We have an order from an integrator who is building a robot welding cell for one customer. They need a headstock and tailstock welding positioner to turn long weldments between two faceplates under the robot. It has to carry 4 t including the fixture, spread fairly evenly along its length, with the centre of mass up to 80 mm off the axis. Ratings are 3,540 N m continuous at the plate and 60°/s, with a full turn either way. If the power fails, the load must stay up.

The customer's fixtures exist already. They measure 500 to 3,000 mm over their end plates, sweep a radius of up to 750 mm and bolt on with twelve M12 on a 620 mm circle. One end plate has a 50 mm locating hole, the other a 120 mm opening in the middle for its air and signal lines. The work gets up to 60 °C warmer than the shop, and the end plates can be 0.3° out of parallel. Fixture length changes twice a week with the cell stopped, and one person has to manage that without a crane. The robot needs the axis 900 to 1,150 mm above the floor. Floor space is 4.8 by 0.95 m, and the delivery truck's crane lifts 2 t. There is spatter and grinding dust everywhere. Welding current is up to 450 A and mustn't harm the machine on its way back. The fixtures also need one air line at 6 bar and six 24 V signals on the turning side. The robot's cabinet already holds a 400 V amplifier for a 5.5 kW motor and the safety relay. We need a stop button on the machine and one where the operator loads, which can stand outside that floor space.

We'll build about thirty a year. We're a plate fabrication shop with a small machine room, so no special tooling, and nothing we own can machine a frame once it's welded.

---

**What 4 t between two plates asks**

The payload weighs 39.2 kN, nominally 19.6 kN a plate. At 80 mm off the axis it needs 39.2 × 0.08 = 3.14 kN m to hold, under the 3.54 kN m rating. For acceleration I take a solid roll of 750 mm radius: ½ × 4,000 × 0.75² = 1,125 kg m². Reaching 60°/s in 0.5 s adds 2.4 kN m, 5.5 kN m in all.

**One driven plate, one bed**

Driving both ends would halve the torque of each drive, but two drives 0.1° out of step twist the fixture by 0.7 mm at a 390 mm radius. So the headstock drives and the tailstock follows.

Two columns bolted to the floor would need lining up again at every length change. A ladder bed keeps the line: two HEB 100 beams and the headstock's platform on seven cross flats, each flat with two levelling screws. With the loaded tailstock, about 24 kN, midway between flats 700 mm apart, each rail sees 12 × 0.7 / 4 = 2.1 kN m. Over 90 cm³ that is 23 MPa.

The axis stands at 1,040 mm, 890 above the rails. The tightest spot is the tailstock foot's front lugs, which reach 10 mm past the plate's face and leave at least 862 mm.

**Turning the plate with its centre left open**

A pinion on a slewing ring is simple, but 0.3 mm of tooth play at a 200 mm radius becomes 0.6 mm at the plate's rim, and spatter reaches the teeth. I use a bought hollow cycloidal reducer, 35.6:1, behind a closed spur stage of 29 and 150 teeth. The total is 184:1. The spur stage's play is only 0.03 mm at the rim.

- Speed: 10 rpm at the plate is 1,841 rpm at a 2,000 rpm motor.
- Torque: 26 N m × 184 × 0.75 = 3,590 N m. The reducer's 3,540 N m is the limit.
- Peak: 7,840 N m asks 57 N m of the motor.
- Brake: 44 N m × 184 = 8,100 N m, 2.6 times the worst static load.

A motor on the axis would block the bore, which I need for air, signals and welding current. It sits 179 mm below instead. The pinion's mesh is 47 mm from the motor flange: 2.1 kN × 47 mm = 98 N m, against the motor's 2,060 N × 70 mm = 144 N m.

The reducer's bearings also carry the plate, and allow 20 kN m of tilt. I expect about 5 kN m in use, still to be tested. If the driven end were perfectly stiff, an even 4 t load over b = 3 m on a bearing span L of 3.36 m would give W(3L² − b²)/16L = 18 kN m.

**Seats that no machine can face after welding**

The columns are welded from cut plate, and nothing here can mill them afterwards. The reducer's seat is therefore cut in a loose plate 440 mm square and 40 thick. It is screwed to the 30 mm front wall over four shim packs and then dowelled. Four more packs set the headstock on its platform. The side walls stand 452 mm apart inside, so the plate goes down between them with 6 mm a side.

**Keeping 450 A out of the bearings**

A return clamp on the column would send the current through the bearings. Instead, a 3 mm laminate disc, a laminate collar, sleeved screws and a ceramic dowel separate the hub from the reducer. The current runs from faceplate to hub, then down the drive tube to a copper disc with two copper-graphite brushes, 40 × 40 mm each. That is 225 A / 16 cm² = 14 A/cm². One brush alone would carry 450 A against its 300 A rating. The idle cartridge is insulated too.

Air and signals pass a rotary union with slip ring on the disc, so no lead twists.

**An idle plate that follows the fixture**

Over 3 m and 60 °C the work grows 3,000 × 12×10⁻⁶ × 60 = 2.2 mm. Between two fixed bearings on rigid columns that would mean 210,000 × 12×10⁻⁶ × 60 = 151 MPa in the fixture. One spherical roller bearing therefore floats 3 mm either way in its housing and swivels 0.4°. With no fixture on, the spindle's tail rests in a bronze bush. A 50 mm centre pin projects 16 mm to locate the fixture.

With the column 28 mm behind the plate, the gap would be 25 mm at the end of the float, and full swivel takes up to 2.7 mm more at the rim. That is less than a finger gap of 25. The column's front wall, lid and side walls therefore start 33 mm behind the plate, which leaves 33 − 3 − 2.7 = 27.3 mm, with 2.3 mm of that for the pull of the welds.

**Changing length without a crane**

A motor and screw would sit in the spatter all week for two moves. The tailstock instead slides on four shoes that lie on the rails and are guided by the flanges' inner edges. Two bars under the flanges clamp it, each drawn up by two M16. At 60 N m a screw pulls 60 / (0.2 × 0.016) = 18.8 kN.

To move it, one person slackens the four screws and levers with a pinch bar set in a strip of 30 mm holes, 70 mm apart. I estimate 110 to 200 N at the hand on oiled rails, to be tested. Web plates stop the travel at 500 mm and 20 mm beyond 3,000, so the longest fixture clears the centre pin on its way down: by 20 − 16 − 3 = 1 mm with the idle plate floated forward, by 7 mm with it pushed back.

**How thirty a year are made**

Walls, feet, ribs and lids are cut from mild steel plate, mostly by laser. The headstock's guard ring is rolled from 4 mm strip. Hubs, spindle, housing and cap are turned from C45, and gears are hobbed and hardened in 16MnCr5. The faceplates are S355, 780 × 32 mm. They are too large for our lathe, so they are faced and bored by milling in circles. Beams, reducer, motor, bearing, seals, union, switches, filter mats and button boxes are bought.

**Cables and stops**

The outside cables plug in low in the rear wall, and no two electrical sockets there take the same plug. Two 70 mm² leads carry the welding return. Two relays on one board break both poles of the brake. The stop buttons, one on the headstock and one on a floor post, lie in series on two channels to the cabinet's relay.

**Assembly and service**

Weld and paint the bed and columns, then bolt and dowel the headstock. Build the reducer and gears on their plate at the bench, lower the unit in from above and screw it from outside. The motor goes in from the rear. Through the front wall's opening a bead of sealant is run into the 3 mm gap before the reducer plate, and then the hub and drive tube go in from the front. The clamp bars are turned in between the rails before the tailstock comes down.

The brushes lift out backward once their lids are off. A 16 mm pin through the driven plate into a boss restores zero after a motor change. The plate turns only 6 mm in front of that boss and could drag a finger against it. A fixed ring 452 mm across, welded to the front wall, therefore closes the boss off. It ends 5 mm behind the plate, and the boss lies 13 mm inside it, further than a fingertip gets through such a gap. The idle cartridge unscrews through the rear opening and comes out forward, once the relief valve under the column's lid has been taken off.

**Check against the brief**

- 4 t, 80 mm off axis: torque met, 3.14 of 3.54 kN m. Bearing tilt to be tested under a proof load: an evenly spread load on square end plates can reach 18 of 20 kN m.
- 60°/s, a full turn each way: met.
- 3,540 N m: not shown. The motor has 1% to spare on an assumed efficiency of 0.75, which has to be worked out from the makers' figures.
- Load held without power: met, 8,100 N m. I estimate 0.2° of sag from rest before the brake bites, or 4° of run-on from full speed, by when the load has sped up to about 1.2 rad/s, then 1.2² × 1,125 / (2 × 4,960) = 0.163 rad, or 9°, to stop; to be tested.
- Fixtures 500 to 3,000 mm, twelve M12 on 620: met.
- 120 mm opening: met, with the couplings 57 mm deep in a 130 mm bore.
- 50 mm hole: open. The pin is drawn without play, so its fit needs the holes' tolerance from the integrator.
- Swing 750 mm: met, 862.
- Warm work: met, 3 mm of float for 2.2 mm of growth, if the bearing stands at most 0.8 mm behind its middle when the tailstock is clamped. A gauge for that isn't in the model yet.
- End plates 0.3° out of parallel: to be tested. The idle plate swivels 0.4°, which leaves 0.1° for sag and rail errors, and the end plate on the driven side has to be square. Where that one is 0.3° out, the far end would run 3,000 × 0.0052 = 16 mm off the axis, so such a fixture needs tapered shims fixed to its driven end. On the longest one they must not use up the 7 mm it has to pass the centre pin with the idle plate pushed back.
- Axis height: met, 1,040 mm.
- Floor space: met, 4,310 × 820 mm; the post stands separately.
- Under 2 t: met by estimate, 1,600 kg; to be weighed.
- Lifting points for the truck's crane: missed. The model has no lifting eyes and can't be released without them. It needs four, placed and sized from its centre of mass. That has to be worked out for one marked position of the tailstock, and so has a way for the slings to clear the faceplates.
- 450 A return, air, six signals: met, with a 500 A socket, a 10 bar passage and eight circuits. Insulation to be tested.
- 400 V, 5.5 kW: met by the motor's rating. Whether the amplifier gives its 27 A peak and reads its encoder is a question for the integrator.
- Two stop buttons: met.
- One-person length change: to be tested. Dry rails may take 380 N, so they must be kept oiled, and scraped clean of spatter before a move.
- Spatter and dust: to be tested. Seals close off the bearings and gears. Dust could still reach the brushes and their insulation through the vents in the headstock's rear cover, the window low in its side wall and the 3 mm that the shims leave between front wall and reducer plate. So glass-fibre filter mats are stuck behind the vents, a 3 mm plate covers the window, and sealant closes the 3 mm round the hub's opening and two spare M6 holes in the side wall. Whether the motor stays cool enough behind the mats has to be tested.
- No machining after welding: met; holes are only drilled, tapped and reamed.
- Thirty a year without special tooling: not shown. Who hobs and hardens the gears has to be settled, and so has the jig that holds the rails' gauge to 0.5 mm.

Weak spots, which stay open:
- A limp fixture with all 4 t at its middle could reach 3WL/16 = 25 kN m at the driven bearing, so the manual must exclude it. The integrator has yet to confirm that no fixture is like that.
- Turning is limited by software only. The union allows endless turns, but we must ask whether the cell needs a safe limit.

design.py (build123d, millimetres) builds the pieces and their assembly, and ends with product, the parts list, where each made piece names the folder of its shop programs. Its other words: bodies: what moves as one, the first standing still; joins: how the copies of a body hold; joints: a tree, each at 0 in the pose drawn; holds_by: the pair that keeps a setting, or hand, or load; stops: copies that meet at the end of a range; couples: gears, screws, belts and cables; springs: their two ends; cables: drawn only; order: each copy with the way it comes from, and how far; show: about six seconds of the product at work; carries: the load of its use; yearly: how many are made in a year; spec: the ratings, loads, sizes and flows of such a product; turn: leaves its place by turning; drives: what moves each axis; tools: tool points with their payload; unit: two parts of one bought reducer or screw. Part 1 of 3:

FILE: design.py
"""Headstock and tailstock welding positioner for 4 t: a driven and an idle faceplate on a ladder bed, and a button post."""
import math
from typing import NamedTuple

from build123d import *


UP, DOWN = (0, 0, 1), (0, 0, -1)
RIGHT, LEFT, BACK, FRONT = (1, 0, 0), (-1, 0, 0), (0, 1, 0), (0, -1, 0)
STANDING = (Align.CENTER, Align.CENTER, Align.MIN)
HANGING = (Align.CENTER, Align.CENTER, Align.MAX)
PITCH = {3: 0.5, 4: 0.7, 6: 1, 8: 1.25, 10: 1.5, 12: 1.75, 16: 2}
CLEARANCE = {3: 3.4, 4: 4.5, 6: 6.6, 8: 9, 10: 11, 12: 13.5, 16: 17.5}
COUNTERBORE = {4: 8, 6: 11, 8: 15, 12: 20, 16: 26}
SPIGOT_PLAY, PILOT_PLAY = 0.04, 0.12  # play of a centring spigot: in a turned bore, and in a milled one
SLOT_LEAD = 0.5  # lead-in of a dowel's slot
SEAL_LEAD, SEAL_LEAD_ANGLE = {80: 4.5, 140: 7, 300: 11}, 20  # DIN 3760: how far under a shaft's size its lead-in cone starts


class Holes(NamedTuple):
    """Like holes: their mouths, the way that the face looks, and the size and depth of the full diameter."""
    mouths: list
    out: tuple
    d: float
    depth: float
    blind: bool = False
    tap: float = 0
    thread: float = 0
    pitch: float = 0
    reamed: bool = False
    counterbore: tuple = ()
    countersink: float = 0

    def places(self):
        return [Vector(p) for p in self.mouths]

    def seats(self, frame=Location(), lift=0):
        """Where screws bear: on the mouths or the counterbores' floors, and lift further out."""
        rise = Vector(self.out) * (lift - (self.counterbore[1] if self.counterbore else 0))
        return [frame * Location(Plane(p + rise, z_dir=self.out)) for p in self.places()]


def at(points, z):
    return [(x, y, z) for x, y in points]


def ring(diameter, count, start=0, step=None, centre=(0, 0)):
    turns = [math.radians(start + k * (step or 360 / count)) for k in range(count)]
    return [(centre[0] + diameter / 2 * math.cos(t), centre[1] + diameter / 2 * math.sin(t)) for t in turns]


def corners(x, y, centre=(0, 0)):
    return [(centre[0] + i * x, centre[1] + j * y) for i, j in ((1, 1), (-1, 1), (-1, -1), (1, -1))]


def clear(mouths, out, size, depth, sunk=0):
    return Holes(mouths, out, CLEARANCE[size], depth, counterbore=(COUNTERBORE[size], sunk) if sunk else ())


def tapped(mouths, out, size, length, blind=False, pitch=0):
    lead = pitch or PITCH[size]
    return Holes(mouths, out, round(size - lead + 0.001, 1), length + blind * math.ceil(3 * lead), blind, size, length, lead)


def reamed(mouths, out, d, depth, blind=False, lead_in=0.5):
    return Holes(mouths, out, d, depth, blind, reamed=True, countersink=d + 2 * lead_in)


def drill(*tables):
    """Cuts hole tables into the part that is being built. Threads stand at their major diameter."""
    for holes in tables:
        with Locations(*[Plane(p, z_dir=holes.out) for p in holes.places()]):
            Cylinder(holes.d / 2, holes.depth, align=HANGING, mode=Mode.SUBTRACT)
            if holes.tap:
                Cylinder(holes.tap / 2, holes.thread, align=HANGING, mode=Mode.SUBTRACT)
            if holes.counterbore:
                Cylinder(holes.counterbore[0] / 2, holes.counterbore[1], align=HANGING, mode=Mode.SUBTRACT)
            if holes.countersink:
                Cone(holes.d / 2, holes.countersink / 2, (holes.countersink - holes.d) / 2, align=HANGING, mode=Mode.SUBTRACT)
            if holes.blind:
                with Locations((0, 0, -holes.depth)):
                    Cone(0, holes.d / 2, 0.3 * holes.d, align=HANGING, mode=Mode.SUBTRACT)


def contour(steps, inside=False, edge=1.0):
    """(radius, z) along a stepped shaft or bore, given as its first z and then (diameter, last z); standing edges are chamfered."""
    z, *rows = steps
    way, points = (-1 if inside else 1), []
    for k, (d, end) in enumerate(rows):
        drops = [way * (d - rows[j][0]) / 2 if 0 <= j < len(rows) else math.inf for j in (k - 1, k + 1)]
        first, last = [edge if d and drop > edge else 0 for drop in drops]
        points += [(d / 2 - way * first, z), (d / 2, z + first)] if first else [(d / 2, z)]
        points += [(d / 2, end - last), (d / 2 - way * last, end)] if last else [(d / 2, end)]
        z = end
    return points


class Round(NamedTuple):
    """The section of a turned piece: outside and bore as steps along z, the chamfer of its edges, and the diameter that ends in a cone for its seal."""
    outside: tuple
    bore: tuple = ()
    edge: float = 1.0
    sealed: float = 0

    def ends(self):
        return self.outside[0], self.outside[-1][1]

    def profiles(self, stock=None):
        """Outside and bore as (radius, z). stock: {diameter: what is left on it a side for grinding}."""
        def one(steps, way):
            points = contour(steps, way < 0, self.edge)
            if self.sealed and way > 0:
                drop, k = SEAL_LEAD[round(self.sealed)] / 2, points.index((self.sealed / 2, dict(steps[1:])[self.sealed] - self.edge))
                end = points[k + 1][1]
                points[k:k + 2] = [(self.sealed / 2, end - drop / math.tan(math.radians(SEAL_LEAD_ANGLE))), (self.sealed / 2 - drop, end)]
            return [(r + way * (stock or {}).get(2 * r, 0), z) for r, z in points]
        return one(self.outside, 1), one(self.bore, -1) if self.bore else [(0, z) for z in self.ends()]

    def section(self):
        outside, bore = self.profiles()
        return Face(Wire.make_polygon([(r, 0, z) for r, z in outside + bore[::-1]]))


def seat(steps, centre=(0, 0), edge=1.0):
    """Cuts a stepped bore with lead-in chamfers into the part that is being built."""
    points = [(0, steps[0]), *contour(steps, True, edge), (0, steps[-1][1])]
    revolve(Face(Wire.make_polygon([(centre[0] + r, centre[1], z) for r, z in points])), Axis((*centre, 0), UP), mode=Mode.SUBTRACT)


def dowel_slot(mouth, along, out, size, depth):
    """Cuts a slot with a lead-in into the part that is being built: its dowel only clocks the part, and is free along the slot."""
    for grown, deep, taper in ((0, depth, 0), (2 * SLOT_LEAD, SLOT_LEAD, 45)):
        with BuildSketch(Plane(mouth, x_dir=along, z_dir=-Vector(out))) as slot:
            SlotOverall(size[0] + grown, size[1] + grown)
        extrude(slot.sketch, deep, taper=taper, mode=Mode.SUBTRACT)


def gear_outline(teeth):
    """Involute spur teeth of 20 degrees, the first one on +x."""
    pitch = MODULE * teeth / 2
    base, tip, root = pitch * math.cos(math.radians(20)), pitch + MODULE, pitch - 1.25 * MODULE

    def half(r):
        pressure = math.acos(min(base / r, 1))
        return (math.pi / 2 - BACKLASH / MODULE) / teeth + math.tan(math.radians(20)) - math.radians(20) - math.tan(pressure) + pressure

    def polar(r, turn):
        return Vector(r * math.cos(turn), r * math.sin(turn))

    low, edges = max(base, root), []
    radii = [low + (tip - low) * f for f in (0, 0.1, 0.3, 0.6, 1)]
    for k in range(teeth):
        mid, step = 2 * math.pi * k / teeth, 2 * math.pi / teeth
        for side in (-1, 1):
            edges.append(Edge.make_spline([polar(r, mid + side * half(r)) for r in radii]))
            if low > root:
                edges.append(Edge.make_line(polar(root, mid + side * half(low)), polar(low, mid + side * half(low))))
        edges.append(Edge.make_three_point_arc(*[polar(tip, mid + side * half(tip)) for side in (-1, 0, 1)]))
        edges.append(Edge.make_three_point_arc(polar(root, mid + half(low)), polar(root, mid + step / 2), polar(root, mid + step - half(low))))
    return Face(Wire(edges))


# ================================================================ main sizes
GAP, SHORTEST_GAP = 3000, 500
BACK_OFF = 20  # the tailstock goes so much further back, so that the longest fixture comes down past the centre pin
AXIS_Z = 1040
WALL, RIB = 12, 10  # column walls and inner ribs
COVER_T, NAMEPLATE_T = 3, 1
# No machine here takes a welded column or the bed: each seat is cut on a loose piece, which is then bolted on over shims
# A pack of leaves from 0.05 to 1 thick, made up at assembly to take out the weld's pull, is drawn as one shim
SHIM_T, SHIM_PITCH, SHIM_RIM, SHIM_R = 3, 60, 20, 15  # a corner shim has a dowel's hole and, SHIM_PITCH from it, one for a bolt on each leg
# Hub and idle cartridge are insulated from the columns, so that no welding current crosses a bearing or reaches an earth core
INSULATOR_T, COLLAR_WALL, COLLAR_GRIP = 3, 5, 0.1
SLEEVES = {12: (15, 24), 16: (19, 30)}  # insulating sleeve of a screw: outside of its tube and of its collar
WASHERS = {8: (8.4, 16, 1.6), 10: (10.5, 20, 2), 12: (13, 24, 2.5), 16: (17, 30, 3)}  # ISO 7089

# ---------------------------------------------------------------- bed
PAD_Z, PAD_W, PAD_L, PAD_T = 30, 150, 820, 20
PAD_FIRST, PAD_PITCH, PAD_LAST = -1980, 700, 2075
PAD_XS = [PAD_FIRST + k * PAD_PITCH for k in range(6)] + [PAD_LAST]
JACK_Y, ANCHOR_X, JACK_L = 370, 50, 70
PAD_JACKS = tapped(at([(0, -JACK_Y), (0, JACK_Y)], PAD_T), UP, 16, PAD_T)
# The rails are rolled beams HEB 100, EN 10365, welded in a jig that holds their gauge to 0.5 and levelled on the site at every cross flat
RAIL_H, FLANGE_W, FLANGE_T, WEB_T, ROOT_R, RAIL_Y, RAIL_KG_M = 100, 100, 10, 6, 12, 280, 20.4
RAIL_START, RAIL_END = -2110, 1525
RAIL_L, WEB_H = RAIL_END - RAIL_START, RAIL_H - 2 * FLANGE_T
RAIL_Z = PAD_Z + PAD_T
RAIL_TOP = RAIL_Z + RAIL_H
RAIL_INNER, WEB_INNER = RAIL_Y - FLANGE_W / 2, RAIL_Y - WEB_T / 2
CROSS_RIB_H, WELD_RELIEF = 40, 8
STOP_W, STOP_T = 40, 10  # web plates inside the front rail end the travel
# A pinch bar 18 x 1000 stands in the holes of a strip close behind the front rail and levers the tailstock along by a clamp bar, 10 to 1.
# Leaning 15 degrees outward it swings past column and faceplate, further than from hole to hole; each cross rib stands midway between two holes
STRIP_START, STRIP_END, STRIP_W, STRIP_T, STRIP_Y = -2145, 1500, 60, 10, -185
PRY_D, PRY_COUNT, PRY_PITCH = 30, 46, PAD_PITCH / 10
PRY_FIRST = (PAD_FIRST + PRY_PITCH / 2 - STRIP_START) % PRY_PITCH
PRY_HOLES = Holes([(PRY_FIRST + k * PRY_PITCH, 0, STRIP_T) for k in range(PRY_COUNT)], UP, PRY_D, STRIP_T)
PLATFORM_L, PLATFORM_W, PLATFORM_T = 640, 660, 20
PLATFORM_X = RAIL_END + PLATFORM_L / 2
TUBE_W, TUBE_H, TUBE_WALL, TUBE_R, TUBE_INSET = 60, 80, 8, 16, 5
FRAME_L, FRAME_W = PLATFORM_L - TUBE_INSET, PLATFORM_W - 2 * TUBE_INSET
TUBE_VENT = Holes([(0, -TUBE_W / 2, 0)], FRONT, 8, TUBE_WALL)

# ---------------------------------------------------------------- faceplates
# Pieces on an axis have z = 0 in the working face of their plate, and +z into their column.
PLATE_D, PLATE_T, PLATE_BORE = 780, 32, 150
HUB_CIRCLE, FIXTURE_CIRCLE, INDEX_R, INDEX_D = 260, 620, 195, 16
LEAD_R, LEAD_D = 295, 56
PLATE_PATTERN = ring(HUB_CIRCLE, 12)
PLATE_DOWEL, DOWEL_L, DOWEL_OUT = [(0, 100)], 28, 13  # clocks the plate from behind
PLATE_SCREWS = clear(at(PLATE_PATTERN, 0), DOWN, 16, PLATE_T, sunk=17)
PLATE_FIXTURE = tapped(at(ring(FIXTURE_CIRCLE, 12, 15), 0), DOWN, 12, PLATE_T)
PLATE_INDEX = reamed([(0, INDEX_R, 0)], DOWN, INDEX_D, PLATE_T, lead_in=2)
PLATE_DOWEL_HOLE = reamed(at(PLATE_DOWEL, PLATE_T), UP, 12, 17, blind=True)
HUB_DOWEL_HOLE = reamed(at(PLATE_DOWEL, PLATE_T), DOWN, 12, 16, blind=True)
IDLE_TURN = -75

# ---------------------------------------------------------------- headstock column
HEAD_FACE, HEAD_L, HEAD_W, HEAD_TOP = 100, 500, 500, 1280
FRONT_T, REAR_T, SIDE_INSET, HEAD_LID_T, HEAD_LID_W = 30, 25, 12, 5, 484
HEAD_X = GAP / 2 + HEAD_FACE + HEAD_L / 2
HEAD_FOOT, HEAD_FOOT_T, HEAD_FOOT_R, BOLT_OUT = 620, 25, 40, 280
HEAD_Z = RAIL_TOP + SHIM_T + HEAD_FOOT_T


def corner_bolts(out):
    return corners(out, out - SHIM_PITCH) + corners(out - SHIM_PITCH, out)


FOOT_BOLTS, FOOT_PINS = corner_bolts(BOLT_OUT), corners(BOLT_OUT, BOLT_OUT)
FOOT_PIN_L = 40  # the dowels' holes are reamed once the shims have set the axis level
FOOT_HOLES = clear(at(FOOT_BOLTS, HEAD_FOOT_T), UP, 16, HEAD_FOOT_T)
FOOT_PIN_HOLES = reamed(at(FOOT_PINS, HEAD_FOOT_T), UP, 12, HEAD_FOOT_T)
PLATFORM_HOLES = tapped([(x + HEAD_X - PLATFORM_X, y, PLATFORM_T) for x, y in FOOT_BOLTS], UP, 16, PLATFORM_T)
PLATFORM_PIN_HOLES = reamed([(x + HEAD_X - PLATFORM_X, y, PLATFORM_T) for x, y in FOOT_PINS[::2]], UP, 12, 13, blind=True)
FRONT_CORNER = (24, 30)
WALL_BACK = HEAD_FACE + FRONT_T
SIDE_L, SIDE_TOP = HEAD_L - FRONT_T - REAR_T, HEAD_TOP - HEAD_LID_T
SIDE_X, SIDE_Y = GAP / 2 + WALL_BACK + SIDE_L / 2, HEAD_W / 2 - SIDE_INSET
HEAD_INSIDE = 2 * (SIDE_Y - WALL)
# Places on a side wall: along the bed from its middle, and height above the floor.
WINDOW, WINDOW_AT = (145, 140), (30, 307)
DATA_PLATE, DATA_AT, LABEL, LABEL_AT = (295, 205), (0, 654), (90, 55), (118, 1018)
BOX, BOX_AT, BUTTON_PITCH, BUTTON_FIRST, BUTTON_Y = (190, 55, 52), (8, 1238), 30, -62, -3
CLAMP, CLAMP_AT, CLAMP_SCREW_X, CLAMP_SUNK = (42, 30, 33), (-79, 945), 13, 4  # pipe clamp DIN 3015-1, group 2
PIN_SWITCH, PIN_SWITCH_AT, SWITCH_SCREW_X, SWITCH_LEAD_X = (60, 20, 18), (-13, 947), 10, 22
GROMMET_AT, GROMMET_HOLE, SPARE_HOLES = (172, 1232), 14, [(117, 956), (117, 934)]
BOX_CABLE, SWITCH_CABLE, SWITCH_HOLE = 7, 5, 9  # the switch's lead goes straight into the wall
DATA_SCREWS = corners(DATA_PLATE[0] / 2 - 7, DATA_PLATE[1] / 2 - 7)
BOX_SCREWS = corners(BOX[0] / 2 - 7, BOX[1] / 2 - 8)
CLAMP_SCREWS = [(-CLAMP_SCREW_X, 0), (CLAMP_SCREW_X, 0)]
SWITCH_SCREWS = [(-SWITCH_SCREW_X, 0), (SWITCH_SCREW_X, 0)]


def beside(points, centre, z):
    return [(centre[0] + x, centre[1] + y, z) for x, y in points]


SIDE_FITTINGS = [
    tapped(beside(DATA_SCREWS, DATA_AT, WALL), UP, 3, WALL),
    tapped(beside(BOX_SCREWS, BOX_AT, WALL) + beside(SWITCH_SCREWS, PIN_SWITCH_AT, WALL), UP, 4, WALL),
    tapped(beside(CLAMP_SCREWS, CLAMP_AT, WALL) + at(SPARE_HOLES, WALL), UP, 6, WALL),
    Holes(beside([(SWITCH_LEAD_X, 0)], PIN_SWITCH_AT, WALL), UP, SWITCH_HOLE, WALL),
    Holes(at([GROMMET_AT], WALL), UP, GROMMET_HOLE, WALL),
]
LID_SCREW_XS = (-180, 0, 180)
HEAD_LID_TAPS = tapped([(x, SIDE_TOP, WALL / 2) for x in LID_SCREW_XS], BACK, 6, 18, blind=True)
HEAD_LID_HOLES = Holes([(x, s * (SIDE_Y - WALL / 2), HEAD_LID_T) for x in LID_SCREW_XS for s in (-1, 1)], UP, 6.6, HEAD_LID_T, countersink=13.5)
# Service opening and vented cover in the rear wall
HEAD_OPENING, HEAD_OPENING_Z, COVER_LAP = (380, 760), 850, 30
HEAD_COVER_SCREWS = [(s * (HEAD_OPENING[0] + COVER_LAP) / 2, k * (HEAD_OPENING[1] + COVER_LAP) / 6) for s in (-1, 1) for k in (-3, -1, 1, 3)]
HEAD_COVER_TAPS = tapped(beside(HEAD_COVER_SCREWS, (0, HEAD_OPENING_Z - AXIS_Z), REAR_T), UP, 6, 14, blind=True)
WINDOW_SCREWS = corners((WINDOW[0] + COVER_LAP) / 2, (WINDOW[1] + COVER_LAP) / 2)
WINDOW_TAPS = tapped(beside(WINDOW_SCREWS, WINDOW_AT, WALL), UP, 6, WALL)
VENT, VENT_PITCH, VENT_ROWS = (90, 6), (110, 18), (-280, 280)
FILTER_MAT = (340, 110, 10)  # one behind each group of vents, stuck to the cover by its edge
# The cables plug in from outside, on a plate low in the rear wall; beside it the site's bonding lead of 25 mm2 has a screw on bare metal
PANEL_Z, PANEL_OPENING, CONNECTOR_PLATE, CONNECTOR_T = 300, (250, 130), (300, 180), 6
CONNECTOR_SCREWS = corners(138, 78)
PANEL_TAPS = tapped(beside(CONNECTOR_SCREWS, (0, PANEL_Z - AXIS_Z), REAR_T), UP, 6, 14, blind=True)
BONDING_TAP = tapped([(190, PANEL_Z - AXIS_Z, REAR_T)], UP, 10, REAR_T)
# Two ribs; the lower one carries the terminal box
SHELF_Z, SHELF_OPENING, SHELF_OPENING_X, HEAD_RIB_Z, HEAD_RIB_OPENING = 420, (90, 340), 155, 640, (365, 372)
TERMINAL_BOX_AT, TERMINAL_BOX_SCREWS = (-52, 0), corners(55, 122)
COLUMN_STUD = (150, -198)  # the column's own earth point, left bare of paint
SHELF_TAPS = tapped(beside(TERMINAL_BOX_SCREWS, TERMINAL_BOX_AT, RIB) + at([COLUMN_STUD], RIB), UP, 6, RIB)

# ---------------------------------------------------------------- drive
REDUCER_RATIO, MODULE, PINION_TEETH, WHEEL_TEETH = 35.6, 2, 29, 150
BACKLASH = 0.2  # off each gear's teeth: room for growth in the quench and for the pilots' play, and 0.03 at the faceplate's rim
MOTOR_AT = (0, -MODULE * (PINION_TEETH + WHEEL_TEETH) / 2)
# Reducer and gears are built up on a machined plate, which is lowered into the column and screwed to the front wall from outside
REDUCER_D, REDUCER_PILOT, REDUCER_CIRCLE, REDUCER_L = 440, 380, 412, 106  # flange of a hollow cycloidal reducer, size 320C
SEAT_Z, SEAT_T, SEAT_CORNER, SEAT_BOLT, SEAT_PIN_L, SPOT_FACE = WALL_BACK + SHIM_T, 40, 10, 200, 60, 1
REDUCER_FACE = SEAT_Z + SEAT_T - SPOT_FACE
REDUCER_BACK, REDUCER_SEAT = REDUCER_FACE + REDUCER_L, REDUCER_D + 4
OUTPUT_D, OUTPUT_BORE, OUTPUT_FACE = 310, 138, REDUCER_FACE - 1
HUB_D, HUB_NECK, HUB_SEAL, HUB_SEAL_Z, WALL_OPENING = 340, 300, (300, 340, 18), SEAT_Z + 3, 316  # shaft seal DIN 3760
GREASE_ROOM_Z = HUB_SEAL_Z + HUB_SEAL[2]
PLATE_SEAT = (SEAT_Z, (HUB_NECK + 10, HUB_SEAL_Z), (HUB_SEAL[1], GREASE_ROOM_Z), (REDUCER_PILOT + PILOT_PLAY, REDUCER_FACE))
SEAT_PINS = corners(SEAT_BOLT, SEAT_BOLT)[::2]
SEAT_SCREWS = clear(at(corner_bolts(SEAT_BOLT), HEAD_FACE), DOWN, 16, FRONT_T, sunk=17)
SEAT_TAPS = tapped(at(corner_bolts(SEAT_BOLT), SEAT_Z), DOWN, 16, SEAT_T)
WALL_PIN_HOLES, SEAT_PIN_HOLES = reamed(at(SEAT_PINS, HEAD_FACE), DOWN, 12, FRONT_T), reamed(at(SEAT_PINS, SEAT_Z), DOWN, 12, SEAT_T)
REDUCER_PATTERN = ring(REDUCER_CIRCLE, 16, 11.25)
REDUCER_TAPS = tapped(at(REDUCER_PATTERN, REDUCER_FACE), UP, 12, 27, blind=True)
REDUCER_HOLES = clear(at(REDUCER_PATTERN, REDUCER_BACK), UP, 12, REDUCER_L, sunk=50)
# Grease goes in at the bottom in front of the reducer, passes through it, and comes out at a level plug in the gear case when 77% of the room is full; a relief valve vents the top
GREASE_WAY, LEVEL_PLUG_AT, VENT_AT = 4, (125, 70), (-50, 135)
INLET = [(0, -REDUCER_D / 2, GREASE_ROOM_Z + 6)]
INLET_TAP, INLET_WAY = tapped(INLET, FRONT, 10, 9, blind=True, pitch=1), Holes(INLET, FRONT, GREASE_WAY, (REDUCER_D - REDUCER_PILOT) / 2 + 1)
DRIVE_TUBE_D, MEDIA_BORE, TUBE_FLANGE, TUBE_SEAT = 80, 50, 85, 100
# The hub's long spigot centres it in the reducer before its cone meets the seal's lip
HUB_END, HUB_SPIGOT, HUB_SPIGOT_END = OUTPUT_FACE - INSULATOR_T, OUTPUT_BORE - 2 * COLLAR_WALL, OUTPUT_FACE + 22
HUB = Round((22, (PLATE_BORE - PILOT_PLAY, PLATE_T), (HUB_D, HEAD_FACE - 5), (HUB_NECK, HUB_END), (HUB_SPIGOT + COLLAR_GRIP, HUB_SPIGOT_END)),
            (22, (130, TUBE_SEAT), (DRIVE_TUBE_D, HUB_SPIGOT_END)), sealed=HUB_NECK)
# The collar is drawn as turned: pressed onto the spigot it grows by its grip, and then slides into the reducer with a pilot's play
HUB_COLLAR = Round((HUB_END, (OUTPUT_BORE - PILOT_PLAY - COLLAR_GRIP, HUB_SPIGOT_END)), (HUB_END, (HUB_SPIGOT, HUB_SPIGOT_END)))
HUB_INSULATOR = (HUB_NECK - SEAL_LEAD[HUB_NECK], OUTPUT_BORE + 0.4)  # outside and bore
OUTPUT_PATTERN, OUTPUT_DOWEL, CERAMIC_DOWEL_L = ring(HUB_CIRCLE, 12, 15), [(0, -100)], 32
HUB_TAPS = tapped(at(PLATE_PATTERN, PLATE_T), DOWN, 16, 30, blind=True)
HUB_SCREWS = Holes(at(OUTPUT_PATTERN, PLATE_T), DOWN, SLEEVES[16][0] + 0.5, HUB_END - PLATE_T, counterbore=(34, 42))  # twelve M16 at 80 kN each carry 18 kN m by friction
HUB_SLEEVE_L = HUB_SCREWS.depth - HUB_SCREWS.counterbore[1] + INSULATOR_T - 1
HUB_OUTPUT_DOWEL = reamed(at(OUTPUT_DOWEL, HUB_END), UP, 12, 17, blind=True)
OUTPUT_TAPS = tapped(at(OUTPUT_PATTERN, OUTPUT_FACE), DOWN, 16, 32, blind=True)
# The pinion sits on the motor's shaft itself, its mesh 47 from the flange: 2.1 kN and 98 N m there at peak torque
MOTOR_FRAME, MOTOR_R, MOTOR_PILOT, MOTOR_FLANGE, SHAFT_D, SHAFT_L, SHAFT_SHOULDER = 176, 12, 114.3, 20, 35, 70, 4  # servo flange of frame 176: pilot 114.3, four M12 on 200
MOTOR_BODY, MOTOR_BRAKE, MOTOR_END = 130, 180, 228
MOTOR_PATTERN = ring(200, 4, 45)
SHAFT_TIP = REDUCER_BACK + 14
CASE_BACK = SHAFT_TIP + SHAFT_L
DISC_Z, DISC_D, DISC_T, DISC_WEB, DISC_BORE = CASE_BACK + 6, 130, 64, 16, 46
DISC_END = DISC_Z + DISC_T
TUBE_END = DISC_END - DISC_WEB
TUBE_PATTERN, MEDIA_PATTERN, DISC_PATTERN = ring(104, 6), ring(68, 4, 45), ring(63, 6)
HUB_TUBE_TAPS = tapped(at(TUBE_PATTERN, TUBE_SEAT), DOWN, 8, 18, blind=True)
O_RING_CORD, O_GROOVE_W, O_GROOVE_DEPTH = 3, 4.15, 2.4  # static groove for O-rings ISO 3601
TUBE_GROOVE = 114
DRIVE_TUBE = Round((TUBE_FLANGE, (126, TUBE_SEAT), (DRIVE_TUBE_D - SPIGOT_PLAY, TUBE_END)), (TUBE_FLANGE, (MEDIA_BORE, TUBE_END)), sealed=DRIVE_TUBE_D - SPIGOT_PLAY)
TUBE_SCREWS = clear(at(TUBE_PATTERN, TUBE_FLANGE), DOWN, 8, TUBE_SEAT - TUBE_FLANGE)
TUBE_MEDIA_TAPS = tapped(at(MEDIA_PATTERN, TUBE_FLANGE), DOWN, 6, 12, blind=True)
TUBE_DISC_TAPS = tapped(at(DISC_PATTERN, TUBE_END), UP, 6, 17, blind=True)
MEDIA_D, MEDIA_PORTS = 86, [(-12, 0), (12, 0)]
MEDIA_TAPS = tapped(at(MEDIA_PORTS, CONNECTOR_T), UP, 16, CONNECTOR_T, pitch=1.5)
WHEEL_Z, WHEEL_W, WHEEL_BORE, WHEEL_CIRCLE = SHAFT_TIP + 13, 20, 100, 118
WHEEL = Round((WHEEL_Z, (MODULE * (WHEEL_TEETH + 2), WHEEL_Z + WHEEL_W)), (WHEEL_Z, (WHEEL_BORE, WHEEL_Z + WHEEL_W)), 0.5)
WHEEL_PATTERN, WHEEL_DOWEL = ring(WHEEL_CIRCLE, 6), ring(WHEEL_CIRCLE, 1, 90)
WHEEL_SCREWS = clear(at(WHEEL_PATTERN, WHEEL_Z + WHEEL_W), UP, 8, WHEEL_W)
WHEEL_SLOT = (9, 8 + PILOT_PLAY)  # the bore centres the wheel, so its dowel stands in a radial slot: length and width
WHEEL_WINDOWS = Holes(at(ring(210, 8), WHEEL_Z + WHEEL_W), UP, 40, WHEEL_W)
INPUT_TAPS = tapped(at(WHEEL_PATTERN, WHEEL_Z), UP, 8, 18, blind=True)
TEETH_Z, TEETH_W, PINION_HUB = WHEEL_Z - 2, WHEEL_W + 4, 52
PINION_Z, PINION_END = SHAFT_TIP - 0.5, CASE_BACK - SHAFT_SHOULDER  # it stands proud of the shaft, so that the end screw clamps it to the shoulder
PINION = Round((PINION_Z, (PINION_HUB, PINION_END)), (PINION_Z, (SHAFT_D, PINION_END)), 0.5)
PINION_WASHER = (13.5, 44, 4)  # DIN 440 R
KEY, KEY_Z, KEYWAY_TOP = (10, 8, 45), SHAFT_TIP + 8, 20.8  # DIN 6885 A 10 x 8
CASE_D, CASE_CIRCLE, CASE_ROOM, CASE_FLOOR, PINION_ROOM, CASE_LOBE = 380, 348, 314, TEETH_Z + TEETH_W + 2, MODULE * (PINION_TEETH + 4), 190
HEAD_ROOM, HEAD_ROOM_FLOOR = 138, WHEEL_Z + WHEEL_W + 10  # takes the heads of the wheel's screws, and keeps its dowel in
CASE_PATTERN, CASE_DOWELS = ring(CASE_CIRCLE, 6, -22.5, 45) + ring(CASE_CIRCLE, 2, 235, 70), ring(CASE_CIRCLE, 2)
TUBE_SEAL, MOTOR_RING = (DRIVE_TUBE_D, 100, 10), 125  # shaft seal DIN 3760, and the bore of the O-ring under the motor's flange
CASE_SCREWS = clear(at(CASE_PATTERN, CASE_BACK), UP, 10, CASE_BACK - REDUCER_BACK)
CASE_DOWEL_HOLES = reamed(at(CASE_DOWELS[:1], REDUCER_BACK), DOWN, 12, 17, blind=True)
CASE_SLOT, CASE_SLOT_DEPTH = (14, 12 + PILOT_PLAY), 15  # the second dowel stands in a slot that points at the first: length and width
CASE_TAPS = tapped(at(CASE_PATTERN, REDUCER_BACK), UP, 10, 24, blind=True)
CASE_MOTOR_TAPS = tapped(beside(MOTOR_PATTERN, MOTOR_AT, CASE_BACK), UP, 12, 23, blind=True)._replace(depth=26)
CASE_PORTS = tapped(at([LEVEL_PLUG_AT, VENT_AT], CASE_BACK), UP, 10, CASE_BACK - CASE_FLOOR, pitch=1)
CASE_TUBE_SEAT = (CASE_FLOOR, (DRIVE_TUBE_D + 8, CASE_BACK - TUBE_SEAL[2]), (TUBE_SEAL[1], CASE_BACK))
CASE_MOTOR_SEAT = (REDUCER_BACK, (PINION_ROOM, CASE_BACK - 5), (MOTOR_PILOT + PILOT_PLAY, CASE_BACK))
# Welding return: two copper-graphite brushes of a low-drop grade run dry on the rim of a copper disc, at 16 A/cm2. Each is pressed on with 100 N, and still with 63 N after 15 mm of wear,
# is guided to within 3 of the track, carries only its own soft pigtail of 50 mm2, whose loop follows the wear, and lifts out backward once its lid is off.
BRUSH_L, BRUSH_W, BRUSH_PLAY, PIGTAIL_X, PIGTAIL_D = 50, 40, 0.2, DISC_D / 2 + 40, 11
SPRING_WIRE, SPRING_D, SPRING_COILS, SPRING_FREE, SPRING_FITTED = 2.2, 25, 8, 85, 45
SPRING_X = DISC_D / 2 + BRUSH_L
HOLDER_START, HOLDER_END, HOLDER_W, HOLDER_FLOOR, HOLDER_R, CHANNEL_R = DISC_D / 2 + 3, SPRING_X + SPRING_FITTED + 12, 76, 8, 4, 6
HOLDER_X, HOLDER_H = (HOLDER_START + HOLDER_END) / 2, HOLDER_FLOOR + BRUSH_W + BRUSH_PLAY
BRUSH_LID_T, PIGTAIL_SLOT, HOLDER_WASHER = 6, (32, 14), (6.4, 18, 1.6)
PIGTAIL_SLOT_X = PIGTAIL_X - (PIGTAIL_SLOT[0] - PIGTAIL_SLOT[1]) / 2
HOLDER_PATTERN = corners(36, 29, (HOLDER_X, 0))
HOLDER_SCREWS = clear(at(HOLDER_PATTERN, HOLDER_H), UP, 6, HOLDER_H)
STANDOFF_PLACES, STANDOFF_D, STANDOFF_H = [(128, -88), (-128, -88)], 32, 60  # on each, a brush's pigtail is bolted to its lead
CASE_STANDOFF_TAPS = tapped(at(STANDOFF_PLACES, CASE_BACK), UP, 8, 16, blind=True)
DISC = Round((DISC_Z, (DISC_D, DISC_END)), (DISC_Z, (DRIVE_TUBE_D, TUBE_END), (DISC_BORE, DISC_END)), 0.5)
DISC_SCREWS = Holes(at(DISC_PATTERN, DISC_END), UP, CLEARANCE[6], DISC_WEB, countersink=13.5)
ZERO_Z = DISC_END - 11
DISC_MARK = Holes([(0, DISC_D / 2, ZERO_Z)], BACK, 18, 8, blind=True)  # the zero switch drops out over this hole, which is wider than its face
# Air and fixture signals pass a rotary union with slip ring on the disc, so that no lead is twisted, however often the plate turns.
# A pin in a rubber bush keeps its housing from turning, and off earth.
UNION_FLANGE, UNION_FLANGE_T, UNION_D, UNION_L, UNION_SHAFT, UNION_PILOT, UNION_PATTERN = 110, 8, 64, 80, 30, 5, ring(96, 4, 45)
UNION_Z, TORQUE_PIN, TORQUE_PIN_Z = DISC_END + UNION_FLANGE_T + 1, 8, DISC_END + 28
DISC_UNION_TAPS = tapped(at(UNION_PATTERN, DISC_END), UP, 6, 15, blind=True)
BRACKET_Y, BRACKET_W, BRACKET_T, BRACKET_FOOT, BRACKET_ARM, BRACKET_R = 88, 44, 3, 40, TORQUE_PIN_Z - CASE_BACK + 18, 4
BRACKET_SCREWS = [(-12, 28), (12, 28)]
CASE_SMALL_TAPS = tapped([(s * x, y, CASE_BACK) for s in (1, -1) for x, y in HOLDER_PATTERN] + beside(BRACKET_SCREWS, (0, BRACKET_Y), CASE_BACK), UP, 6, 16, blind=True)
BRACKET_EYE = Holes([(0, BRACKET_T, ZERO_Z - CASE_BACK)], BACK, 12.5, BRACKET_T)  # for an M12 switch, set between its two nuts
SWITCH_L, SWITCH_GAP = 50, 2
SWITCH_TAIL = DISC_D / 2 + SWITCH_GAP + SWITCH_L - BRACKET_Y - BRACKET_T
BRACKET_PIN_HOLE = Holes([(0, BRACKET_T, TORQUE_PIN_Z - CASE_BACK)], BACK, GROMMET_HOLE, BRACKET_T)

# ---------------------------------------------------------------- zero index
BOSS_D, BOSS_Z, BOSS_SPIGOT = 36, 38, 12
# A drill bush DIN 179 is bedded in epoxy while the pin stands through the faceplate, so that the boss may be 0.3 out of place
BUSH_D, BUSH_L, BUSH_SEAT = 26, 28, 26.6
BOSS = Round((BOSS_Z, (BOSS_D, HEAD_FACE), (BOSS_SPIGOT - 0.1, HEAD_FACE + 6)), (BOSS_Z, (BUSH_SEAT, BOSS_Z + BUSH_L), (0, HEAD_FACE + 6)), 0.5)
BOSS_HOLE = Holes([(0, INDEX_R, HEAD_FACE)], DOWN, BOSS_SPIGOT, 8, blind=True)
GUARD_D, GUARD_T, GUARD_Z = 452, 4, PLATE_T + 5  # a fixed ring keeps fingers from the boss; it passes inside the seat screws' heads
BUSH = Round((0, (BUSH_D, BUSH_L)), (0, (INDEX_D, BUSH_L)), 0.5)
PIN_SHANK, PIN_HEAD, PIN_HEAD_D = 165, 35, 20
PIN_SPIGOT, MAGNET_L = 8, 15  # a magnet in the knob lets the switch find the stowed pin past its clamp
INDEX_PIN = Round((-PIN_SHANK, (INDEX_D - 0.03, PIN_SPIGOT)))
KNOB = Round((0, (PIN_HEAD_D, PIN_HEAD)), (0, (INDEX_D + 0.1, PIN_SPIGOT + MAGNET_L), (0, PIN_HEAD)), 0.5)
PIN_EYE = Holes([(0, -PIN_HEAD_D / 2, 29)], FRONT, 6, PIN_HEAD_D)

# ---------------------------------------------------------------- connector plate, terminal box and board
# No two sockets have the same size, so that no plug fits another's: place, thread, across flats, length
SOCKETS = {"motor": ((60, 28), 25, 41, 40), "control": ((-14, 28), 25, 32, 34), "encoder": ((-75, 28), 20, 27, 30),
           "post": ((98, -28), 16, 22, 26), "welding": ((35, -28), 25, 36, 30), "air": ((-38, -28), 16, 19, 22), "fixture": ((-90, -28), 16, 19, 16)}
SOCKET_H, SOCKET_PITCH, EARTH_STUD = 30, 1.5, (108, 20)
CONNECTOR_TAPS = [*[tapped(at([place], CONNECTOR_T), UP, thread, CONNECTOR_T, pitch=SOCKET_PITCH) for place, thread, _, _ in SOCKETS.values()],
                  tapped(at([EARTH_STUD], CONNECTOR_T), UP, 6, CONNECTOR_T)]
TERMINAL_BOX, TERMINAL_WALL, TERMINAL_LID_T, TERMINAL_FLANGE, BOARD_BOSS_Z, GLAND_Z = (160, 220, 84), 4, 6, 22, 10, 64
TERMINAL_LID_SCREWS = corners(TERMINAL_BOX[0] / 2 - 9, TERMINAL_BOX[1] / 2 - 9)
BOARD, BOARD_T, SPACER_H = (120, 160), 1.6, 12
BOARD_HOLES = [(i * (BOARD[0] / 2 - 5), j * (BOARD[1] / 2 - 5)) for i in (-1, 1) for j in (-1, 0, 1)]
TERMINAL_BOX_TAPS = [tapped(at(BOARD_HOLES, BOARD_BOSS_Z), UP, 3, 6.5, blind=True)._replace(depth=7), tapped(at(TERMINAL_LID_SCREWS, TERMINAL_BOX[2]), UP, 4, 14, blind=True)]
# Coded plug-in terminals in rows, each with its own number of poles: y, poles, pitch. Each lead comes through a gland in line with its row.
FINE, COARSE = 3.81, 5.08
TERMINALS = {"pin": (-70, 4, FINE), "box": (-42, 14, FINE), "control": (-14, 11, FINE), "safety": (-1, 12, FINE), "brake": (14, 2, COARSE), "zero": (42, 3, FINE), "post": (70, 13, FINE)}
LEADS = {"pin": SWITCH_CABLE, "box": BOX_CABLE, "control": 10, "brake": 6, "zero": SWITCH_CABLE, "post": 7}
TERMINAL_X, TERMINAL_W, TERMINAL_H = 18, 6, 7.5
RELAY_PLACES, RELAY_BODY = [(-32, 6), (-32, 28)], (28, 12, 15)

# ---------------------------------------------------------------- tailstock column
# At the end of its float and at full swivel the idle plate still keeps 27 from wall and lid; the finger gap of ISO 13854 is 25
TAIL_FACE, TAIL_L, TAIL_W, TAIL_TOP, TAIL_LID_T, TAIL_LID_LAP = 65, 465, 400, 1230, 10, 5
TAIL_X = -(GAP / 2 + TAIL_FACE + TAIL_L / 2)
TAIL_FOOT, TAIL_FOOT_T, TAIL_FOOT_R, FOOT_X = (540, 560), 20, 25, TAIL_X + 12.5
# Four shoes carry the foot over the rails' webs and guide it by the flanges' edges. Their shims set the idle axis for height and tilt,
# and the foot's slots let them go 2 to either side, which sets it sideways: within 0.5 of the driven axis. Their play is set with feelers where the gauge is narrowest.
# Each reaches over its clamp bar as far as the bolts, and its nose stays clear of the bar on the thinnest flange
SHOE_L, SHOE_LIP, SHOE_NOSE, SHOE_INNER, SHOE_OUTER, GUIDE_PLAY, SHOE_SHIM_T = 130, 6, 6, 198, 278, 0.2, 2
SHOE_CORNER = 20  # cut back, to stay under the foot's round corners
SHOE_X, SHOE_SCREW_X, SHOE_SCREW_Y, SHOE_SLOT = 205, 25, 218, 4
SHOE_SCREWS = [(-SHOE_SCREW_X, SHOE_SCREW_Y), (SHOE_SCREW_X, SHOE_SCREW_Y)]
SHOE_TAPS = tapped(at(SHOE_SCREWS, SHOE_LIP), UP, 10, SHOE_LIP + SHOE_NOSE)
FOOT_SLOTS = [p for x, y in SHOE_SCREWS for p in corners(SHOE_X + x, y)]
FOOT_Z = RAIL_TOP + SHOE_LIP + SHOE_SHIM_T
TAIL_Z = FOOT_Z + TAIL_FOOT_T
TAIL_WALL_TOP, TAIL_INSIDE = TAIL_TOP - TAIL_LID_T, TAIL_W - 2 * WALL
LUG_X, LUG_Y, LUG_W = 270, 164, 50
CLAMP_BAR = (50, 520, 40)  # two M16 at 60 N m draw each bar up with 38 kN, and so squeeze both rail flanges against the shoes
LUG_HOLES = clear(at(corners(LUG_X, LUG_Y), TAIL_FOOT_T), UP, 16, TAIL_FOOT_T)
BAR_TAPS = tapped([(0, s * LUG_Y, CLAMP_BAR[2]) for s in (-1, 1)], UP, 16, CLAMP_BAR[2])
BAR_Z = RAIL_TOP - FLANGE_T - CLAMP_BAR[2]
TAIL_SPARE_HOLES = tapped([(125, z, WALL) for z in (328, 354, 380)], UP, 6, WALL)
TAIL_LID_TAPS = tapped([(x, TAIL_WALL_TOP, WALL / 2) for x in LID_SCREW_XS], BACK, 6, 14, blind=True)
TAIL_LID_HOLES = Holes([(x, s * (TAIL_W - WALL) / 2, TAIL_LID_T) for x in LID_SCREW_XS for s in (-1, 1)], UP, 6.6, TAIL_LID_T, countersink=13.5)
# Openings, rear cover, ribs and bearing plate
TAIL_HUB_OPENING, TAIL_OPENING = 312, (280, 280)
TAIL_COVER_SCREWS = corners((TAIL_OPENING[0] + COVER_LAP) / 2, (TAIL_OPENING[1] + COVER_LAP) / 2)
TAIL_COVER_TAPS = tapped(at(TAIL_COVER_SCREWS, WALL), UP, 6, WALL)
TAIL_RIB_ZS, TAIL_RIB_OPENING = (500, 850), (200, 220)
BEARING_PLATE_T, BEARING_PLATE_TOP = 25, 165

# ---------------------------------------------------------------- idle spindle
# It runs in one spherical roller bearing, whose outer ring floats in the housing. So the plate follows the fixture: 3 either way as the work warms, and 0.4 degrees
# in any direction for the rails' errors and the fixture's sag. Empty, the spindle's tail rests in a bronze bush; it runs clear of it once a fixture is bolted on.
# Service: the cartridge is unscrewed through the rear opening and comes out forward; a nut KM 26 on the withdrawal sleeve frees the bearing without loading its rollers.
FLOAT, SWIVEL = 3, 0.4
BEARING_BORE, BEARING_D, BEARING_W, BEARING_Z, RACE_R, BORE_TAPER = 120, 180, 46, 108, 83, 1 / 12  # spherical roller bearing 23024 K
BEARING_END, PIVOT_Z, RING_SEAT = BEARING_Z + BEARING_W, BEARING_Z + BEARING_W / 2, BEARING_D + 0.04  # the outer ring's seat is G7
SLEEVE_BORE, SLEEVE_THREAD, SLEEVE_END = 115, 130, BEARING_Z + 60  # withdrawal sleeve AHX 3024
SPINDLE_SEAL, BEARING_ROOM = (140, 170, 15), 160  # shaft seal DIN 3760
HOUSING_Z, HOUSING_FLANGE, FLANGE_END, HOUSING_D, CAP_SPIGOT = 78, 296, 104, 216, 12
HOUSING_END, FRONT_PLATE_Z, FRONT_LAND = BEARING_END + FLOAT + CAP_SPIGOT, FLANGE_END + INSULATOR_T, HOUSING_D + 2 * COLLAR_WALL
HOUSING = Round((HOUSING_Z, (HOUSING_FLANGE, FLANGE_END), (HOUSING_D + COLLAR_GRIP, FRONT_PLATE_Z + BEARING_PLATE_T + 2), (HOUSING_D - 2, HOUSING_END)),
                (HOUSING_Z, (SPINDLE_SEAL[1], HOUSING_Z + SPINDLE_SEAL[2]), (BEARING_ROOM, BEARING_Z - FLOAT), (RING_SEAT, HOUSING_END)), 0.5)
HOUSING_COLLAR = Round((FLANGE_END, (FRONT_LAND - 0.6, FRONT_PLATE_Z + BEARING_PLATE_T)), (FLANGE_END, (HOUSING_D, FRONT_PLATE_Z + BEARING_PLATE_T)))
HOUSING_PATTERN, CAP_PATTERN = ring(264, 8, 22.5), ring(197, 6)
HOUSING_TAPS = tapped(at(HOUSING_PATTERN, FLANGE_END), UP, 12, FLANGE_END - HOUSING_Z)
HOUSING_CAP_TAPS = tapped(at(CAP_PATTERN, HOUSING_END), UP, 8, 16, blind=True)
HOUSING_SCREWS = Holes(at(HOUSING_PATTERN, BEARING_PLATE_T), UP, SLEEVES[12][0] + 0.5, BEARING_PLATE_T)
OUTLET = [(0, HOUSING_FLANGE / 2, HOUSING_Z + SPINDLE_SEAL[2] + 3)]  # grease goes in at the cap, through the bearing and out at a relief valve here
OUTLET_TAP = tapped(OUTLET, BACK, 10, 9, blind=True, pitch=1)._replace(depth=45)
OUTLET_WAY = Holes([(x, y - OUTLET_TAP.depth, z) for x, y, z in OUTLET], BACK, GREASE_WAY, (HOUSING_FLANGE - BEARING_ROOM) / 2 - OUTLET_TAP.depth + 1)
HUB_SEAT, SPINDLE_NOSE, WASHER_T, NUT, THREAD_D, THREAD_PITCH = 120, 16, 2, (133, 145, 19), 110, 2  # thread for a locknut KM 22, DIN 981
NUT_Z = SLEEVE_END + WASHER_T
THREAD_Z, THREAD_END, THREAD_RELIEF = NUT_Z - 10, NUT_Z + NUT[2] + 3, (106.6, 4.15)
STEADY, STEADY_Z, STEADY_PLAY = (100, 105, 30), THREAD_END + FLOAT + 2, 1.5  # wrapped bronze bush ISO 3547
SPINDLE_END = STEADY_Z + STEADY[2] + 1
CAP_T, CAP_GROOVE, CAP_FLOOR, CAP_WALL = 18, BEARING_END + FLOAT + 3, SPINDLE_END + 8, 10
CAP = Round((BEARING_END + FLOAT, (BEARING_D - PILOT_PLAY, HOUSING_END), (HOUSING_D - 2, HOUSING_END + CAP_T), (176, CAP_FLOOR + CAP_WALL)),
            (BEARING_END + FLOAT, (BEARING_ROOM, STEADY_Z), (STEADY[1], STEADY_Z + STEADY[2]), (STEADY[0] + 1, CAP_FLOOR), (0, CAP_FLOOR + CAP_WALL)))
CAP_SCREWS = clear(at(CAP_PATTERN, HOUSING_END + CAP_T), UP, 8, CAP_T)
CAP_PORT = tapped([(0, -35, CAP_FLOOR + CAP_WALL)], UP, 10, CAP_WALL, pitch=1)
STUB_D, STUB_OUT, STUB_SEAT, STUB_END = 50, 16, 52, 56
HUB_GRIP, STUB_GRIP = 0.1, 0.07  # interference between ground faces; the hub is shrunk on at 150 C
SPINDLE = Round((SPINDLE_NOSE, (PLATE_BORE - PILOT_PLAY, PLATE_T), (HUB_SEAT + HUB_GRIP, BEARING_Z - 2), (SLEEVE_BORE - 0.02, THREAD_Z), (THREAD_D, THREAD_END), (STEADY[0] - STEADY_PLAY, SPINDLE_END)),
                (SPINDLE_NOSE, (STUB_SEAT, STUB_END + 4), (MEDIA_BORE, SPINDLE_END)))
TAB_SLOT = (14, 5, 23)  # for the tab of an MB 22 washer: width, depth, length
TAIL_HUB_T = 34
TAIL_HUB = Round((PLATE_T, (300, PLATE_T + TAIL_HUB_T), (SPINDLE_SEAL[0], BEARING_Z)), (PLATE_T, (HUB_SEAT, BEARING_Z)), sealed=SPINDLE_SEAL[0])
TAIL_HUB_TAPS = tapped(at(PLATE_PATTERN, PLATE_T), DOWN, 16, TAIL_HUB_T)
CENTRE_PIN = Round((-STUB_OUT, (STUB_D, 8), (80, SPINDLE_NOSE), (STUB_SEAT + STUB_GRIP, STUB_END)), (-STUB_OUT, (30, 3 - STUB_OUT), (0, STUB_END)))

# ---------------------------------------------------------------- button post
POST_AT, POST_TURN, POST_FOOT, POST_FOOT_T, POST_ANCHOR = (2275, -666), -16, (270, 312), 6, 25
POST_TUBE, POST_WALL, POST_R, POST_H, POST_SLOPE = 35, 3, 5, 782, 30
POST_HEAD, POST_HEAD_T, STATION_ENTRY = (76, 110), POST_WALL, 20.5
POST_CLAMP_AT, POST_ENTRY_Z = (-108, -9), 50
POST_CLAMP_TAPS = tapped([(POST_CLAMP_AT[0], POST_CLAMP_AT[1] + x, POST_FOOT_T) for x, _ in CLAMP_SCREWS], UP, 6, POST_FOOT_T)
POST_ENTRY = Holes([(-POST_TUBE / 2, 0, POST_ENTRY_Z)], LEFT, GROMMET_HOLE, POST_WALL)
STATION, STATION_SPLIT, STATION_ARCH = (80, 118, 56), 8, 27
STATION_SCREWS = [(0, -44), (0, 44)]
LEAD_CABLE = 9

# ================================================================ bed
def make_rail():
    with BuildPart() as part:
        with BuildSketch(Plane.YZ):
            Rectangle(FLANGE_W, RAIL_H)
            with GridLocations(FLANGE_W + WEB_T, 0, 2, 1):
                RectangleRounded(FLANGE_W, WEB_H, ROOT_R, mode=Mode.SUBTRACT)
        extrude(amount=RAIL_L / 2, both=True)
    return part.part


def make_pry_strip():
    with BuildPart() as part:
        Box(STRIP_END - STRIP_START, STRIP_W, STRIP_T, align=(Align.MIN, Align.CENTER, Align.MIN))
        drill(PRY_HOLES)
    return part.part


def make_cross_flat():
    with BuildPart() as part:
        with BuildSketch():
            Rectangle(PAD_W, PAD_L)
            with Locations(*corners(ANCHOR_X, JACK_Y)):
                Circle(18 / 2, mode=Mode.SUBTRACT)  # for M16 floor anchors
        extrude(amount=PAD_T)
        drill(PAD_JACKS)
    return part.part


def make_cross_rib():
    with BuildPart() as part:
        with BuildSketch():
            with BuildLine():
                half = [(RAIL_INNER, 0), (RAIL_INNER, FLANGE_T), (WEB_INNER - ROOT_R, FLANGE_T), (WEB_INNER, FLANGE_T + ROOT_R), (WEB_INNER, CROSS_RIB_H)]
                Polyline(*half, *[(-x, y) for x, y in half[::-1]], close=True)
            make_face()
            with Locations((STRIP_Y, 0)):
                Rectangle(STRIP_W + 2, 2 * (STRIP_T + 1), mode=Mode.SUBTRACT)
        extrude(amount=RIB)
    return part.part


def make_end_stop():
    with BuildPart() as part:
        with BuildSketch() as plate:
            Rectangle(STOP_W, WEB_H, align=(Align.MIN, Align.CENTER))
            chamfer(plate.vertices().group_by(Axis.X)[0], ROOT_R)
        extrude(amount=STOP_T)
    return part.part


def mitred_tube(length):
    """A side of the platform's frame, its long edge at +y."""
    with BuildPart() as part:
        with BuildSketch(Plane.YZ):
            RectangleRounded(TUBE_W, TUBE_H, TUBE_R)
            RectangleRounded(TUBE_W - 2 * TUBE_WALL, TUBE_H - 2 * TUBE_WALL, TUBE_R - TUBE_WALL, mode=Mode.SUBTRACT)
        extrude(amount=length / 2, both=True)
        for end in (-1, 1):
            split(bisect_by=Plane((end * (length - TUBE_W) / 2, 0, 0), z_dir=(-end, 1, 0)))
        drill(TUBE_VENT)
    return part.part


def make_side_tube():
    return mitred_tube(FRAME_L)


def make_end_tube():
    return mitred_tube(FRAME_W)


def make_platform_top():
    with BuildPart() as part:
        Box(PLATFORM_L, PLATFORM_W, PLATFORM_T, align=STANDING)
        drill(PLATFORM_HOLES, PLATFORM_PIN_HOLES)
    return part.part


# ================================================================ faceplate
def make_faceplate():
    with BuildPart() as part:
        revolve(Round((0, (PLATE_D, PLATE_T)), (0, (PLATE_BORE, PLATE_T))).section(), Axis.Z)
        seat((0, (LEAD_D, PLATE_T)), (0, -LEAD_R))
        drill(PLATE_SCREWS, PLATE_FIXTURE, PLATE_INDEX, PLATE_DOWEL_HOLE)
    return part.part


# ================================================================ headstock column
def make_head_foot():
    with BuildPart() as part:
        with BuildSketch():
            RectangleRounded(HEAD_FOOT, HEAD_FOOT, HEAD_FOOT_R)
        extrude(amount=HEAD_FOOT_T)
        drill(FOOT_HOLES, FOOT_PIN_HOLES)
    return part.part


def make_shim():
    """The dowel's hole lies at the origin, the legs run to -x and -y."""
    side = SHIM_PITCH + 2 * SHIM_RIM
    with BuildPart() as part:
        with BuildSketch() as leaf:
            with Locations((-SHIM_PITCH / 2, -SHIM_PITCH / 2)):
                Rectangle(side, side)
            chamfer(leaf.vertices().sort_by_distance((-side, -side, 0))[0], SHIM_PITCH)
            fillet(leaf.vertices().sort_by_distance((side, side, 0))[0], SHIM_R)
            Circle(CLEARANCE[12] / 2, mode=Mode.SUBTRACT)
            with Locations((-SHIM_PITCH, 0), (0, -SHIM_PITCH)):
                Circle(CLEARANCE[16] / 2, mode=Mode.SUBTRACT)
        extrude(amount=SHIM_T)
    return part.part


def make_head_front_wall():
    with BuildPart() as part:
        with BuildSketch(Plane.XY.offset(HEAD_FACE)):
            with BuildLine():
                top = HEAD_TOP - AXIS_Z
                half = [(HEAD_W / 2, HEAD_Z - AXIS_Z), (HEAD_W / 2, top - FRONT_CORNER[1]), (HEAD_W / 2 - FRONT_CORNER[0], top)]
                Polyline(*half, *[(-x, y) for x, y in half[::-1]], close=True)
            make_face()
            Circle(WALL_OPENING / 2, mode=Mode.SUBTRACT)
        extrude(amount=FRONT_T)
        drill(SEAT_SCREWS, WALL_PIN_HOLES, BOSS_HOLE)
    return part.part


def make_head_rear_wall():
    with BuildPart() as part:
        with BuildSketch():
            with Locations((0, (HEAD_Z + SIDE_TOP) / 2 - AXIS_Z)):
                Rectangle(HEAD_W, SIDE_TOP - HEAD_Z)
            with Locations((0, HEAD_OPENING_Z - AXIS_Z)):
                RectangleRounded(*HEAD_OPENING, 30, mode=Mode.SUBTRACT)
            with Locations((0, PANEL_Z - AXIS_Z)):
                RectangleRounded(*PANEL_OPENING, 15, mode=Mode.SUBTRACT)
        extrude(amount=REAR_T)
        drill(HEAD_COVER_TAPS, PANEL_TAPS, BONDING_TAP)
    return part.part


def head_side(windows, *fittings):
    with BuildPart() as part:
        with BuildSketch():
            with Locations((0, (HEAD_Z + SIDE_TOP) / 2)):
                Rectangle(SIDE_L, SIDE_TOP - HEAD_Z)
            for place in windows:
                with Locations(place):
                    RectangleRounded(*WINDOW, 3, mode=Mode.SUBTRACT)
        extrude(amount=WALL)
        drill(HEAD_LID_TAPS, *fittings)
    return part.part


def make_head_near_wall():
    return head_side([WINDOW_AT], *SIDE_FITTINGS, WINDOW_TAPS)


def make_head_far_wall():
    return head_side([])


def rib(length, width, opening, *holes, x=0):
    """A level plate between a column's walls, its corners cut back from their seams; its opening lies at x."""
    with BuildPart() as part:
        with BuildSketch() as plate:
            Rectangle(length, width)
            chamfer(plate.vertices(), 2 * WELD_RELIEF)
            with Locations((x, 0)):
                RectangleRounded(*opening, 25, mode=Mode.SUBTRACT)
        extrude(amount=RIB)
        drill(*holes)
    return part.part


def make_head_shelf():
    return rib(SIDE_L, HEAD_INSIDE, SHELF_OPENING, SHELF_TAPS, x=SHELF_OPENING_X)


def make_head_rib():
    return rib(SIDE_L, HEAD_INSIDE, HEAD_RIB_OPENING)


def make_head_lid():
    with BuildPart() as part:
        with BuildSketch():
            with Locations((REAR_T / 2, 0)):
                RectangleRounded(SIDE_L + REAR_T - 1, HEAD_LID_W, 2)
        extrude(amount=HEAD_LID_T)
        drill(HEAD_LID_HOLES)
    return part.part


def cover(opening, screws, vent_rows=()):
    with BuildPart() as part:
        with BuildSketch():
            RectangleRounded(opening[0] + 2 * COVER_LAP, opening[1] + 2 * COVER_LAP, 12)
            with Locations(*screws):
                Circle(7 / 2, mode=Mode.SUBTRACT)
            for y in vent_rows:
                with Locations((0, y)), GridLocations(*VENT_PITCH, 3, 5):
                    SlotOverall(*VENT, mode=Mode.SUBTRACT)
        extrude(amount=COVER_T)
    return part.part


def make_head_cover():
    return cover(HEAD_OPENING, HEAD_COVER_SCREWS, VENT_ROWS)


def make_window_cover():
    return cover(WINDOW, WINDOW_SCREWS)


def make_data_plate():
    with BuildPart() as part:
        with BuildSketch():
            RectangleRounded(*DATA_PLATE, 3)
            with Locations(*DATA_SCREWS):
                Circle(CLEARANCE[3] / 2, mode=Mode.SUBTRACT)
        extrude(amount=NAMEPLATE_T)
    return part.part


def make_type_plate():
    with BuildPart() as part:
        with BuildSketch():
            RectangleRounded(*LABEL, 2)
        extrude(amount=NAMEPLATE_T)
    return part.part
